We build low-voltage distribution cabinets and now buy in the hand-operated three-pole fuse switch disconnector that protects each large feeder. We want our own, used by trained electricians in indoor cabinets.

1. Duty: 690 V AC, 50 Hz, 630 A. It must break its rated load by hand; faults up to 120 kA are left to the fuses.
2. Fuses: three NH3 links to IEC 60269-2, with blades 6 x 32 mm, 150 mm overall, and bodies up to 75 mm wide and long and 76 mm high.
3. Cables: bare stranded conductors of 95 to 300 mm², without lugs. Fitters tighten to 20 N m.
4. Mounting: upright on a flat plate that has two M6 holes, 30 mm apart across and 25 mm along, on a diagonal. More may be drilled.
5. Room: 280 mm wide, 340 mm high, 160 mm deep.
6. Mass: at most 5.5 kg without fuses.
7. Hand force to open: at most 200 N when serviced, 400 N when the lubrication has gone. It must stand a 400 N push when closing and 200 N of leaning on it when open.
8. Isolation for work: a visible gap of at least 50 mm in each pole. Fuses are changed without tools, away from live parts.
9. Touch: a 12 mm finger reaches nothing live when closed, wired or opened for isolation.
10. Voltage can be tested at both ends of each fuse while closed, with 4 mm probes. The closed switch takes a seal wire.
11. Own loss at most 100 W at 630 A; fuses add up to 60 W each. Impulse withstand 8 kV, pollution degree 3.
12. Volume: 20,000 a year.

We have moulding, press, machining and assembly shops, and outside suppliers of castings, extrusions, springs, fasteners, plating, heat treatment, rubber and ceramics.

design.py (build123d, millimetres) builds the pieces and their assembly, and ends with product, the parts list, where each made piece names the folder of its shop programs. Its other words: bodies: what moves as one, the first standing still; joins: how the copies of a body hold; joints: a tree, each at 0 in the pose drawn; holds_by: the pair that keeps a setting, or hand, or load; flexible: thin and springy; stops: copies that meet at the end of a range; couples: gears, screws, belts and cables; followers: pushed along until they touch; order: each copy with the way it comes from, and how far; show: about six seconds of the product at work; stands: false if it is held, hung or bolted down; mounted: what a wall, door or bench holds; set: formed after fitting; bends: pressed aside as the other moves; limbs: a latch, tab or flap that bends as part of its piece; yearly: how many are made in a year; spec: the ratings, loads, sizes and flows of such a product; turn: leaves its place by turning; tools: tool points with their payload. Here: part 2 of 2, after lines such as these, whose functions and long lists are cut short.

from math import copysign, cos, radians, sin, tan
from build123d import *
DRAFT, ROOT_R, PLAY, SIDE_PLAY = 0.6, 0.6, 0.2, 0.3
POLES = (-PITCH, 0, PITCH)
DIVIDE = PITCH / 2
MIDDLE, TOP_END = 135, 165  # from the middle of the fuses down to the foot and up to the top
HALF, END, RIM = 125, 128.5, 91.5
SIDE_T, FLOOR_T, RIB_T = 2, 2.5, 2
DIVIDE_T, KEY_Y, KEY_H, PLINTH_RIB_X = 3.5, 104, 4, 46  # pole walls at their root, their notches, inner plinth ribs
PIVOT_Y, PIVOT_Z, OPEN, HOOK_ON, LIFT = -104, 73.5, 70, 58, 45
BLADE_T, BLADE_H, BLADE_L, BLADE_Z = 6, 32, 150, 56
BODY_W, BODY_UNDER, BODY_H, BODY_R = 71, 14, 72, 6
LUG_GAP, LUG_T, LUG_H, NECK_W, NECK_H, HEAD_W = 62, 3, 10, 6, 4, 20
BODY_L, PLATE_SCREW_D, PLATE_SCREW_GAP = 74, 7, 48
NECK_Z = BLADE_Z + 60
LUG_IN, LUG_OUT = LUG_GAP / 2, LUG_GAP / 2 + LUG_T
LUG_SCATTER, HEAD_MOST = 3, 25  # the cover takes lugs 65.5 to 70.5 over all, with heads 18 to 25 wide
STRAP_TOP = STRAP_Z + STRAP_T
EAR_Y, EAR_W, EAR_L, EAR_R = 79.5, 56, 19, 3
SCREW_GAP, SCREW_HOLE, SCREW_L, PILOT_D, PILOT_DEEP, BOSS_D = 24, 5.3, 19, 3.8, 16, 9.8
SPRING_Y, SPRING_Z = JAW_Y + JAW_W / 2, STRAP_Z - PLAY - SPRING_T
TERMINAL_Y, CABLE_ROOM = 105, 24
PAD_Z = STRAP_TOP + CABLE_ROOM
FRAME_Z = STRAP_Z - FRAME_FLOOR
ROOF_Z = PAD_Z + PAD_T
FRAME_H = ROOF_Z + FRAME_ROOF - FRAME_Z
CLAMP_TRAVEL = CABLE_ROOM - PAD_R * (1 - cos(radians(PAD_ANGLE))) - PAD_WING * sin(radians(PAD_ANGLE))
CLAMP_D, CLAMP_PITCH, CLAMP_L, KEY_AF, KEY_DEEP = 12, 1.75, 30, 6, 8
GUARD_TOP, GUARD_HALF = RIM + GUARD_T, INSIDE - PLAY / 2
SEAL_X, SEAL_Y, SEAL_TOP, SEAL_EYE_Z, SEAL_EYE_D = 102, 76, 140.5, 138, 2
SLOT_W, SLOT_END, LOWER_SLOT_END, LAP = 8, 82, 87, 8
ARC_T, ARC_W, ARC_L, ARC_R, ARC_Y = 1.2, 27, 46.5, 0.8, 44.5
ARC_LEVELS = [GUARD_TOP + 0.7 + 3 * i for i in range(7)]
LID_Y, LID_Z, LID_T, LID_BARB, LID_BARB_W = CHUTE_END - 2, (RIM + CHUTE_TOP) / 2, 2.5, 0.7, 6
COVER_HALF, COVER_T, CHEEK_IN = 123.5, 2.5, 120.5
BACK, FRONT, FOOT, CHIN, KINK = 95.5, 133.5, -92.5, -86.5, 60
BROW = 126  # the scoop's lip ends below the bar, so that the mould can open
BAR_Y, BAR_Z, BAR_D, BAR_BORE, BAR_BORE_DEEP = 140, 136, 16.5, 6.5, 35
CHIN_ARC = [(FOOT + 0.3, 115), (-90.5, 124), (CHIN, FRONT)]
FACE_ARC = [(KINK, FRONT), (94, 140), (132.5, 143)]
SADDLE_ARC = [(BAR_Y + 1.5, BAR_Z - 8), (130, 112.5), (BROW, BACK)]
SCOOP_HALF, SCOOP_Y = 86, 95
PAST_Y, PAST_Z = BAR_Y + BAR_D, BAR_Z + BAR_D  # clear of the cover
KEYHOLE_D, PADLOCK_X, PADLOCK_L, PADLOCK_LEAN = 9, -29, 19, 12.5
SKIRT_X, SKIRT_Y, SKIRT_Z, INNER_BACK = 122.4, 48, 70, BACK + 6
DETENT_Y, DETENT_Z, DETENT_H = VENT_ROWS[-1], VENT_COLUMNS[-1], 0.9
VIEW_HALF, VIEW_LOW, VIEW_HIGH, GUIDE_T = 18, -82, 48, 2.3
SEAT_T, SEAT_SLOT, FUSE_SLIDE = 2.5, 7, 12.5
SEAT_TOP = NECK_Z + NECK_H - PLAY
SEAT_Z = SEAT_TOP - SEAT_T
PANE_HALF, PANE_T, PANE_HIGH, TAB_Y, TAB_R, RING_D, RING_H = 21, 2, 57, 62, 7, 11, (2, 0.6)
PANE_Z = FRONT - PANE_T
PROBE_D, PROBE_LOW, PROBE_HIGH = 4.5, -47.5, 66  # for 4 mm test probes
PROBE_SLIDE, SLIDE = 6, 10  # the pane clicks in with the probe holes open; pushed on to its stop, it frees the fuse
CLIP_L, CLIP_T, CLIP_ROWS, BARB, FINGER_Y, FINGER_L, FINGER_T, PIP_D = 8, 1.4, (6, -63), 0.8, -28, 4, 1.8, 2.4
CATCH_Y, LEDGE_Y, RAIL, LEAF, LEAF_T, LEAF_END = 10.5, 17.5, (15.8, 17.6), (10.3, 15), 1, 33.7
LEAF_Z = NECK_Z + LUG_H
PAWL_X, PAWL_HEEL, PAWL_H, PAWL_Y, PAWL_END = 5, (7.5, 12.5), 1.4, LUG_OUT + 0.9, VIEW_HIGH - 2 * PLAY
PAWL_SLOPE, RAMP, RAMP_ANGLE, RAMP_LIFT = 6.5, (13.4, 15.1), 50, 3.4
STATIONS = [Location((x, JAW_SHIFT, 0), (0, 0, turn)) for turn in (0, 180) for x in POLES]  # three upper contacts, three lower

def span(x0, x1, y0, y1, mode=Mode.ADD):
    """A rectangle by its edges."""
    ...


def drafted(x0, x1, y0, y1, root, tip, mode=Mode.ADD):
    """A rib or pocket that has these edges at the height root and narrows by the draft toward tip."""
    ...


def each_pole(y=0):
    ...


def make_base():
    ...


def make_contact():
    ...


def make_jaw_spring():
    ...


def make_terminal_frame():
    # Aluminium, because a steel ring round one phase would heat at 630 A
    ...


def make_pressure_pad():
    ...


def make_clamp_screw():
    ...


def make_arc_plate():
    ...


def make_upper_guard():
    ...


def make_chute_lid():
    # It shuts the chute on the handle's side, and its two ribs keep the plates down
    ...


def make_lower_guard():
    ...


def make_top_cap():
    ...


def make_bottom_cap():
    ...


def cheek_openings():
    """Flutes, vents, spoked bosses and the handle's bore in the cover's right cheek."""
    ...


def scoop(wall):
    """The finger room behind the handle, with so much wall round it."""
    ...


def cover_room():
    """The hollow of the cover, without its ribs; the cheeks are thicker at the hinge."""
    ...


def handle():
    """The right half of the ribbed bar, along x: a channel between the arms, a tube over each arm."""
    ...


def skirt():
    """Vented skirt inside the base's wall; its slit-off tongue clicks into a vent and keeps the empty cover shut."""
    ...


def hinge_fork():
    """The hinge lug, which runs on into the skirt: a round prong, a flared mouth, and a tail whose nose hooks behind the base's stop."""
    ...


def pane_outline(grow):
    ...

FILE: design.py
def make_cover():
    with BuildPart() as room:
        add(cover_room())
        add(scoop(COVER_T), mode=Mode.SUBTRACT)
        # Pole wall, and a wall across the arm that keeps arc gas from the hand
        drafted(DIVIDE - COVER_T / 2, DIVIDE + COVER_T / 2, -END, END, FRONT + 8, INNER_BACK, Mode.SUBTRACT)
        drafted(SCOOP_HALF, HALF, BROW - 8, BROW - 8 + COVER_T, FRONT + 8, BACK, Mode.SUBTRACT)
        # Window channels, and a pad behind each pane's recess
        with each_pole():
            drafted(-VIEW_HALF - GUIDE_T, VIEW_HALF + GUIDE_T, VIEW_LOW - 1.8, VIEW_HIGH + GUIDE_T, FRONT, SEAT_Z, Mode.SUBTRACT)
            drafted(-PANE_HALF - RIB_T, PANE_HALF + RIB_T, -END, PANE_HIGH + RIB_T, FRONT, PANE_Z - RIB_T, Mode.SUBTRACT)
        with BuildSketch(Plane.XY.offset(PANE_Z - RIB_T)), each_pole(TAB_Y):
            Circle(TAB_R + GUIDE_T)
        extrude(amount=8, taper=-1, mode=Mode.SUBTRACT)
    with BuildPart() as cover:
        # Right half, from its side profile
        with BuildSketch(Plane.YZ):
            with BuildLine():
                chin, face, saddle = ThreePointArc(CHIN_ARC), ThreePointArc(FACE_ARC), ThreePointArc(SADDLE_ARC)
                Line(chin @ 1, face @ 0)
                Polyline(face @ 1, (BAR_Y - 1.5, BAR_Z), (BAR_Y + 2, BAR_Z), saddle @ 0)
                Polyline(saddle @ 1, (FOOT, BACK), chin @ 0)
            make_face()
        extrude(amount=COVER_HALF)
        cheek = cover.edges().group_by(Axis.X)[-1]
        fillet(cheek.filter_by_position(Axis.Z, BACK + 1, PAST_Z).filter_by_position(Axis.Y, FOOT, BROW), 1)
        add(room.part, mode=Mode.SUBTRACT)
        add(scoop(0), mode=Mode.SUBTRACT)
        add([Pos(0, BAR_Y, BAR_Z) * handle(), skirt(), hinge_fork()])
        # Tongues of the pole wall, which stop the closed cover on the base and back it at the handle
        with Locations((DIVIDE, 0)):
            drafted(-0.8, 0.8, -LUG_OUT - 2.5, LUG_OUT + 2.5, INNER_BACK, RIM)
            drafted(-0.8, 0.8, SLOT_END, KEY_Y, INNER_BACK, GUARD_TOP + PLAY)
        add(cheek_openings(), mode=Mode.SUBTRACT)
        # Keyhole for the seal post
        with BuildSketch(Plane.XY.offset(PANE_Z)), Locations((SEAL_X, SEAL_Y + 0.5)):
            Circle(KEYHOLE_D / 2)
            span(-1, 1, -KEYHOLE_D, 0)
        extrude(amount=PAST_Z - PANE_Z, mode=Mode.SUBTRACT)
        mirror(about=Plane.YZ)
        with BuildSketch(Plane(Location((PADLOCK_X, KINK, FRONT), (PADLOCK_LEAN, 0, 0)))):
            span(-0.6, 0.6, 1, PADLOCK_L)
        extrude(amount=0.8, both=True, mode=Mode.SUBTRACT)
        # Pane recesses and window pockets, whose floors are the fuse seats
        with BuildSketch(Plane.XY.offset(PANE_Z)), each_pole():
            pane_outline(SIDE_PLAY)
        extrude(amount=PAST_Z - PANE_Z, mode=Mode.SUBTRACT)
        with each_pole():
            drafted(-VIEW_HALF, VIEW_HALF, VIEW_LOW, VIEW_HIGH, PANE_Z, SEAT_TOP, Mode.SUBTRACT)
            with Locations((0, PROBE_HIGH, PANE_Z)):
                Hole(PROBE_D / 2, COVER_T)
        # Y slots for NH3 grip lugs, of which only the upper seats; the widest openings are the runs of the window's hooks
        neck, mouth, edge, ledge = NECK_W / 2 + SIDE_PLAY, HEAD_MOST / 2 + 0.5, VIEW_HALF - 0.5, LEDGE_Y - PLAY - RIB_T
        with BuildSketch(Plane.XY.offset(SEAT_Z)), each_pole():
            for seat, top in (-LUG_OUT - LUG_SCATTER, 0), (LUG_IN, VIEW_HIGH - SIDE_PLAY):
                right = [(neck, seat), (neck, seat + SEAT_SLOT), (mouth, seat + FUSE_SLIDE - SIDE_PLAY), (mouth, top)]
                Polygon(*right, *[(-x, y) for x, y in reversed(right)])
            span(-edge, edge, FUSE_SLIDE + 1.5 - LUG_OUT, ledge)
            span(-edge, edge, VIEW_LOW + 0.5, PROBE_LOW - PROBE_SLIDE + PROBE_D / 2)
            for y in CLIP_ROWS:
                span(-PANE_HALF, PANE_HALF, y - SLIDE - CLIP_L / 2, y + CLIP_L / 2)
        extrude(amount=SEAT_T, mode=Mode.SUBTRACT)
        # A rib that holds each fuse catch behind its pane, and two pips for the window's fingers
        with BuildSketch(Plane.XY.offset(SEAT_TOP)), each_pole():
            span(-VIEW_HALF, VIEW_HALF, ledge, ledge + RIB_T)
            with Locations((0, FINGER_Y - PROBE_SLIDE / 2)), GridLocations(2 * (VIEW_HALF - BARB) + PIP_D, 0, 2, 1):
                Circle(PIP_D / 2)
        extrude(amount=SEAT_T)
    return cover.part


def release_ramp():
    """The fin behind a pane that gets under a leaf of the fuse catch and lifts it, in the last 3 mm of the pane's travel."""
    run, z, back = 1 / tan(radians(RAMP_ANGLE)), LEAF_Z - PANE_Z - 1, VIEW_HIGH - SIDE_PLAY
    tip = LEAF_END + SLIDE - (RAMP_LIFT + 1) * run
    with BuildPart() as ramp:
        with BuildSketch(Plane.YZ):
            Polygon((tip, z), (tip, z - 1), (back - 2, z - 1), (back, 0), (tip - z * run, 0))
        extrude(amount=VIEW_HALF)
        drafted(*RAMP, 0, PANE_HIGH, 0, 2 * z, Mode.INTERSECT)
    return ramp.part


def make_window():
    with BuildPart() as window:
        add(release_ramp())
        mirror(about=Plane.YZ)
        with BuildSketch():
            pane_outline(0)
        extrude(amount=PANE_T)
        # Finger ring on the tab, and the ring round the lower probe hole
        for y, height in zip((TAB_Y, PROBE_LOW), RING_H):
            with BuildSketch(Plane.XY.offset(PANE_T)), Locations((0, y)):
                Circle(RING_D / 2)
                Circle(RING_D / 2 - 1.5, mode=Mode.SUBTRACT)
            extrude(amount=height)
        with Locations((0, PROBE_LOW)):
            Hole(PROBE_D / 2)
        # Four hooks behind the cover's channel walls
        x, z = VIEW_HALF - SIDE_PLAY, SEAT_TOP - PANE_Z - PLAY
        with BuildSketch(*[Plane.XZ.offset(-y) for y in CLIP_ROWS]):
            Polygon((x - CLIP_T - 0.2, 0), (x - CLIP_T + 0.2, z - 2.4), (x, z - 2.4), (x + BARB, z - 0.5), (x + BARB, z), (x, z), (x, 0))
            mirror(about=Plane.YZ)
        extrude(amount=CLIP_L / 2, both=True)
        # Two spring fingers, which click over the cover's pips and hold the pane shut or open
        with Locations((0, FINGER_Y)), GridLocations(2 * x - FINGER_T, 0, 2, 1):
            drafted(-FINGER_T / 2, FINGER_T / 2, -FINGER_L / 2, FINGER_L / 2, 0, z + 0.5)
    return window.part


def make_fuse_catch():
    # Two sprung pawls drop between the upper lug and the end of the window's pocket, which takes the closing fuse's thrust
    rear, front = SEAT_TOP - LEAF_Z, PANE_Z - PLAY - LEAF_Z
    with BuildPart() as catch:
        # Right pawl, thinner toward its heel, which rises furthest
        with BuildSketch(Plane.XY.offset(-PAWL_H)):
            Polygon((PAWL_X, PAWL_Y), (PAWL_HEEL[1], PAWL_Y), (PAWL_HEEL[1], PAWL_END), (PAWL_HEEL[0], PAWL_END))
        extrude(amount=PAWL_H + LEAF_T)
        split(bisect_by=Plane(Location((0, PAWL_Y, LEAF_T), (-PAWL_SLOPE, 0, 0))), keep=Keep.BOTTOM)
        # Its leaf, and a tab that lies on the lug's head
        with BuildSketch():
            span(*LEAF, CATCH_Y + 1, LEAF_END)
            span(*PAWL_HEEL, LUG_IN - 1, PAWL_Y)
        extrude(amount=LEAF_T)
        # Frame between seat and pane, stepped over the seat's rib
        for tip, start in (front, CATCH_Y), (rear, LEDGE_Y):
            drafted(*RAIL, start, PAWL_END - SIDE_PLAY, 0, tip)
        drafted(-1, RAIL[1], CATCH_Y, CATCH_Y + RIB_T, 0, front)
        mirror(about=Plane.YZ)
    return catch.part


def blade_section(mode=Mode.ADD):
    t = BLADE_T / 2
    Polygon((-1, 0), (1, 0), (t, 3), (t, BLADE_H), (-t, BLADE_H), (-t, 3), mode=mode)


def make_fuse_link():
    # The metal of the bought fuse: blades, screwed end plates, grip lugs, and between the blades its element
    with BuildPart() as fuse:
        with BuildSketch(Plane.XZ):
            blade_section()
        extrude(amount=BLADE_L / 2, both=True)
        with BuildSketch(Plane.XZ.offset(LUG_IN), Plane.XZ.offset(-LUG_OUT)):
            with Locations((0, BODY_H / 2 - BODY_UNDER)):
                RectangleRounded(BODY_W - 10, BODY_H - 6, BODY_R)
            with Locations((0, NECK_Z - BLADE_Z)):
                span(-HEAD_W / 2, HEAD_W / 2, -LUG_H, 0)
                span(-NECK_W / 2, NECK_W / 2, 0, NECK_H)
                span(-HEAD_W / 2, HEAD_W / 2, NECK_H, LUG_H)
        extrude(amount=LUG_T)
        with BuildSketch(Plane.XZ.offset(LUG_OUT), Plane.XZ.offset(-BODY_L / 2)):
            with Locations((0, BODY_H / 2 - BODY_UNDER)), GridLocations(PLATE_SCREW_GAP, PLATE_SCREW_GAP, 2, 2):
                Circle(PLATE_SCREW_D / 2)
        extrude(amount=BODY_L / 2 - LUG_OUT)
    return fuse.part


def make_fuse_body():
    with BuildPart() as body:
        with BuildSketch(Plane.XZ):
            with Locations((0, BODY_H / 2 - BODY_UNDER)):
                RectangleRounded(BODY_W, BODY_H, BODY_R)
            blade_section(Mode.SUBTRACT)
        extrude(amount=LUG_IN, both=True)
    return body.part


def make_strap_screw():
    """Pan-head thread-forming screw 4.8 x 19."""
    with BuildPart() as screw:
        with BuildSketch(Plane.XZ):
            Polygon((0, -SCREW_L), (0.5, -SCREW_L), (2.4, 3.8 - SCREW_L), (2.4, 0), (4.55, 0), (4.55, 2.3), (3, 4), (0, 4))
        revolve(axis=Axis.Z)
        with BuildSketch(Plane.XY.offset(4)), PolarLocations(0, 2, angular_range=180):
            Rectangle(5, 1)
        extrude(amount=-2.2, mode=Mode.SUBTRACT)
    return screw.part


WALL = Plane((0, 0, MIDDLE), x_dir=(0, -1, 0), z_dir=(-1, 0, 0)).location

if __name__ == "__main__":
    contact, spring, frame, pad = make_contact(), make_jaw_spring(), make_terminal_frame(), make_pressure_pad()
    clamp_screw, arc_plate, window, catch, fuse = make_clamp_screw(), make_arc_plate(), make_window(), make_fuse_catch(), make_fuse_link()
    fuse_body, strap_screw, lid = make_fuse_body(), make_strap_screw(), make_chute_lid()
    assembly = Compound(children=[
        WALL * make_base(),  # Base-1
        *[WALL * at * contact for at in STATIONS],  # Contact
        *[WALL * at * Pos(0, SPRING_Y, SPRING_Z) * spring for at in STATIONS],  # Jaw spring
        *[WALL * at * Pos(s * SCREW_GAP / 2, EAR_Y, STRAP_TOP) * strap_screw for at in STATIONS for s in (-1, 1)],  # Strap screw
        *[WALL * at * Pos(0, TERMINAL_Y, FRAME_Z) * frame for at in STATIONS],  # Terminal frame
        *[WALL * at * Pos(0, TERMINAL_Y, PAD_Z) * pad for at in STATIONS],  # Pressure pad
        *[WALL * at * Pos(0, TERMINAL_Y, ROOF_Z) * clamp_screw for at in STATIONS],  # Clamp screw
        WALL * Rot(0, 0, 180) * Rot(90, 0, 0) * make_top_cap(),  # Top cap-1
        WALL * Rot(90, 0, 0) * make_bottom_cap(),  # Bottom cap-1
        WALL * make_upper_guard(),  # Upper guard-1
        WALL * Rot(0, 0, 180) * make_lower_guard(),  # Lower guard-1
        *[WALL * Pos(x, ARC_Y, z) * arc_plate for x in POLES for z in ARC_LEVELS],  # Arc plate
        *[WALL * Pos(x, LID_Y, LID_Z) * Rot(90, 0, 0) * lid for x in POLES],  # Chute lid
        WALL * make_cover(),  # Cover-1
        *[WALL * Pos(x, 0, PANE_Z) * window for x in POLES],  # Window
        *[WALL * Pos(x, 0, LEAF_Z) * catch for x in POLES],  # Fuse catch
        *[WALL * Pos(x, 0, BLADE_Z) * fuse for x in POLES],  # Fuse link
        *[WALL * Pos(x, 0, BLADE_Z) * fuse_body for x in POLES],  # Fuse body
    ])


def copies(name, count):
    return [f"{name}-{n + 1}" for n in range(count)]


THREE, SIX, SIDES = range(1, 4), range(1, 7), (("left", -1), ("right", 1))
FORWARD, REARWARD, UP, DOWN = [-1, 0, 0], [1, 0, 0], [0, 0, 1], [0, 0, -1]
HINGE = {"at": [-PIVOT_Z, 0, MIDDLE + PIVOT_Y], "axis": [0, -1, 0]}
TERMINALS = {n: list((WALL * at * Pos(0, TERMINAL_Y, ROOF_Z)).position) for n, at in zip(SIX, STATIONS)}
DETENTS = [{"name": f"{side} detent", "of": "Cover-1", "at": [0.5 - BACK, -s * (CHEEK_IN + 1), MIDDLE + DETENT_Y], "axis": [0, 0, s],
            "box": [[s * SKIRT_X - 3, DETENT_Y - 6, SKIRT_Z], [s * SKIRT_X + 3, SKIRT_Y + 1, BACK - 0.5]], "range": [0, 3]}
           for side, s in SIDES]
FINGERS = [{"name": f"{side} finger {n}", "of": f"Window-{n}", "at": [PLAY - PANE_Z, -x - s * (VIEW_HALF - 1), MIDDLE + FINGER_Y], "axis": [0, 0, s],
            "box": [[s * VIEW_HALF - 3, FINGER_Y - FINGER_L, SEAT_Z - PANE_Z], [s * VIEW_HALF + 3, FINGER_Y + FINGER_L, -PLAY]], "range": [0, 3]}
           for n, x in zip(THREE, POLES) for side, s in SIDES]
ARC_PLATES = copies("Arc plate", 3 * len(ARC_LEVELS))
FUSE = "NH3 fuse link gG 630 A 690 V"
HOUSING, WHITE, GREY = "PA6-GF30 V0", "#e6e4e6 plastic", "#9ea3ae plastic"

product = {
    "name": "NH3 three-pole fuse switch disconnector",
    "yearly": 20000,
    "pieces": {
        "Base": {"folder": "base", "material": HOUSING, "finish": WHITE},
        "Top cap": {"folder": "top_cap", "material": HOUSING, "finish": WHITE},
        "Bottom cap": {"folder": "bottom_cap", "material": HOUSING, "finish": WHITE},
        "Upper guard": {"folder": "upper_guard", "material": HOUSING, "finish": WHITE},
        "Lower guard": {"folder": "lower_guard", "material": HOUSING, "finish": WHITE},
        "Chute lid": {"folder": "chute_lid", "material": HOUSING, "finish": WHITE},
        "Cover": {"folder": "cover", "material": HOUSING, "finish": GREY},
        "Fuse catch": {"folder": "fuse_catch", "material": HOUSING, "finish": GREY, "flexible": True},
        "Window": {"folder": "window", "material": "PC V0", "finish": "clear"},
        "Contact": {"folder": "contact", "material": "copper ETP", "finish": "silver"},
        "Jaw spring": {"folder": "jaw_spring", "material": "spring steel", "finish": "zinc steel"},
        "Arc plate": {"folder": "arc_plate", "material": "steel DC01", "finish": "zinc steel"},
        "Terminal frame": {"folder": "terminal_frame", "material": "aluminium 6061-T6", "finish": "tin", "threads": [
            {"male": False, "d": CLAMP_D, "pitch": CLAMP_PITCH, "from": [0, 0, ROOF_Z - FRAME_Z], "to": [0, 0, FRAME_H]}]},
        "Pressure pad": {"folder": "pressure_pad", "material": "steel C45", "finish": "zinc steel"},
        "Clamp screw": {"folder": "clamp_screw", "material": "cold-heading steel C10C", "finish": "zinc steel", "set": True, "threads": [
            {"male": True, "d": CLAMP_D, "pitch": CLAMP_PITCH, "from": [0, 0, 0], "to": [0, 0, CLAMP_L]}]},
        "Strap screw": {"bought": "TAPPING 4.8x19"},
        "Fuse link": {"bought": FUSE, "material": "copper ETP", "finish": "silver", "grams": 350},
        "Fuse body": {"bought": FUSE, "material": "ceramic steatite", "finish": "white ceramic", "grams": 600},
    },
    "bodies": {
        "base": ["Base-1"],
        "cover": ["Cover-1", *copies("Fuse catch", 3), *copies("Fuse link", 3), *copies("Fuse body", 3)],
        **{f"window {n}": [f"Window-{n}"] for n in THREE},
        **{f"screw {n}": [f"Clamp screw-{n}"] for n in SIX},
        **{f"pad {n}": [f"Pressure pad-{n}"] for n in SIX},
    },
    "joins": [
        *[[f"{name}-1", "Base-1", "snap"] for name in ("Top cap", "Bottom cap", "Upper guard", "Lower guard")],
        ["Upper guard-1", "Top cap-1", "snap"], ["Lower guard-1", "Bottom cap-1", "snap"],
        *[[plate, "Upper guard-1", "press"] for plate in ARC_PLATES],  # their barbs bite into the grooves
        *[[f"Chute lid-{n}", "Upper guard-1", "snap"] for n in THREE],
        *[[f"Fuse link-{n}", f"Fuse catch-{n}", "snap"] for n in THREE],
        *[[f"Window-{n}", "Cover-1", "snap"] for n in THREE],  # the hooks snap in and then slide
    ],
    "joints": [
        # All six jaws hold the cover shut; open, it hangs on its stops, and at HOOK_ON it can be lifted off the pins
        {"name": "open", "type": "hinge", "on": "base", "moves": "cover", **HINGE, "range": [0, OPEN], "holds_by": ["Contact-2", "Fuse link-2"]},
        *[{"name": f"probe {n}", "type": "slide", "on": "cover", "moves": f"window {n}", "at": [-PANE_Z, -x, MIDDLE], "axis": DOWN,
           "range": [0, SLIDE], "holds_by": [f"Window-{n}", "Cover-1"]} for n, x in zip(THREE, POLES)],
        # The key reaches the screws with the cover unhooked and the guard unlatched; the caps stay on
        *[{"name": f"clamp {n}", "type": "screw", "on": "base", "moves": f"screw {n}", "at": TERMINALS[n], "axis": REARWARD,
           "pitch": CLAMP_PITCH, "range": [0, 360 * CLAMP_TRAVEL / CLAMP_PITCH]} for n in SIX],
        *[{"name": f"press {n}", "type": "slide", "on": "base", "moves": f"pad {n}", "at": TERMINALS[n], "axis": REARWARD,
           "range": [0, CLAMP_TRAVEL]} for n in SIX],
    ],
    "limbs": DETENTS + FINGERS,
    "followers": [{"joint": limb["name"], "between": [limb["of"], other], "toward": -1}
                  for limbs, other in ((DETENTS, "Base-1"), (FINGERS, "Cover-1")) for limb in limbs],
    "bends": [[f"Fuse catch-{n}", f"Window-{n}"] for n in THREE],  # from 1.1 past PROBE_SLIDE
    # The thread is in the frame; the pad is riveted loosely to the screw's tip
    "couples": [{"follows": f"press {n}", "drive": f"clamp {n}", "ratio": CLAMP_PITCH / 360,
                 "between": [f"Pressure pad-{n}", f"Clamp screw-{n}"]} for n in SIX],
    "stops": [
        *[{"joint": "open", "at": at, "between": ["Cover-1", "Base-1"]} for at in (0, OPEN)],
        *[{"joint": f"probe {n}", "at": at, "between": [f"Window-{n}", "Cover-1"]} for n in THREE for at in (0, SLIDE)],
        *[{"joint": f"press {n}", "at": at, "between": [f"Pressure pad-{n}", f"{name}-{n}"]}
          for n in SIX for at, name in ((0, "Terminal frame"), (CLAMP_TRAVEL, "Contact"))],
    ],
    "order": [
        {"put": ["Base-1"]},
        *[step for n in SIX for step in (
            {"group": f"terminal {n}", "steps": [
                {"put": [f"Terminal frame-{n}"]},
                {"put": [f"Pressure pad-{n}"], "from": UP, "travel": 30},
                {"put": [f"Clamp screw-{n}"], "from": FORWARD, "travel": 25},
                {"put": [f"Contact-{n}"], "from": DOWN if n in THREE else UP, "travel": 35},
                {"put": [f"Jaw spring-{n}"], "from": DOWN if n in THREE else UP, "travel": 25}]},
            {"put": [f"@terminal {n}"], "from": FORWARD, "travel": 75})],
        {"put": copies("Strap screw", 12), "from": FORWARD, "travel": 80},
        {"put": ["Top cap-1"], "from": UP, "travel": 30},
        {"put": ["Bottom cap-1"], "from": DOWN, "travel": 30},
        {"group": "arc chutes", "steps": [
            {"put": ["Upper guard-1"]},
            {"put": ARC_PLATES, "from": UP, "travel": 105},
            {"put": copies("Chute lid", 3), "from": UP, "travel": 60}]},
        {"put": ["@arc chutes"], "from": FORWARD, "travel": 75},
        {"put": ["Lower guard-1"], "from": FORWARD, "travel": 75},
        {"group": "fuse carrier", "steps": [
            {"put": ["Cover-1"]},
            {"put": copies("Fuse catch", 3), "from": FORWARD, "travel": 30},
            {"put": copies("Window", 3), "from": FORWARD, "travel": 30},
            *[{"put": [f"Fuse link-{n}", f"Fuse body-{n}"], "path": [[0, 0, FUSE_SLIDE], [70, 0, 0]]} for n in THREE]]},
        {"put": ["@fuse carrier"], "turn": {**HINGE, "angle": HOOK_ON}, "from": [-sin(radians(LIFT)), 0, cos(radians(LIFT))], "travel": 150},
    ],
    "show": [
        {"move": {"open": OPEN}, "seconds": 1.8},
        {"move": {"open": OPEN}, "seconds": 0.8},
        {"move": {"open": 0}, "seconds": 1.2},
        {"move": {f"probe {n}": SLIDE for n in THREE}, "seconds": 1.1},
        {"move": {f"probe {n}": 0 for n in THREE}, "seconds": 1.1},
    ],
    "stands": False,
    "mounted": ["Base-1"],  # by the installer's six M6 screws, which are left out
    "spec": {
        "size": [145, 250, 303], "grams": 7760,  # with three fuses
        "volts": 690, "amps": 630, "hz": 50, "ka": 120, "bil_kv": 8, "watts_lost": 90, "ip": 20,  # ka with fuses, watts without, ip closed
        "mates": [["Contact-2", "NH3 base"], ["Fuse link-2", "NH3 fuse"]],
        "swap": {"pull": FORWARD, "grip": "Cover-1", "release": "open", "live": True, "tools": False},
        # A hand that shuts the cover, one that leans on it when open, and the key on a clamp screw
        "loads": [{"on": "Cover-1", "newtons": 400, "way": REARWARD, "at": [-BAR_Z - BAR_D / 2, 0, MIDDLE + BAR_Y]},
                  {"joint": "open", "newtons": 200}, {"joint": "clamp 2", "newton_metres": 20}],
    },
}
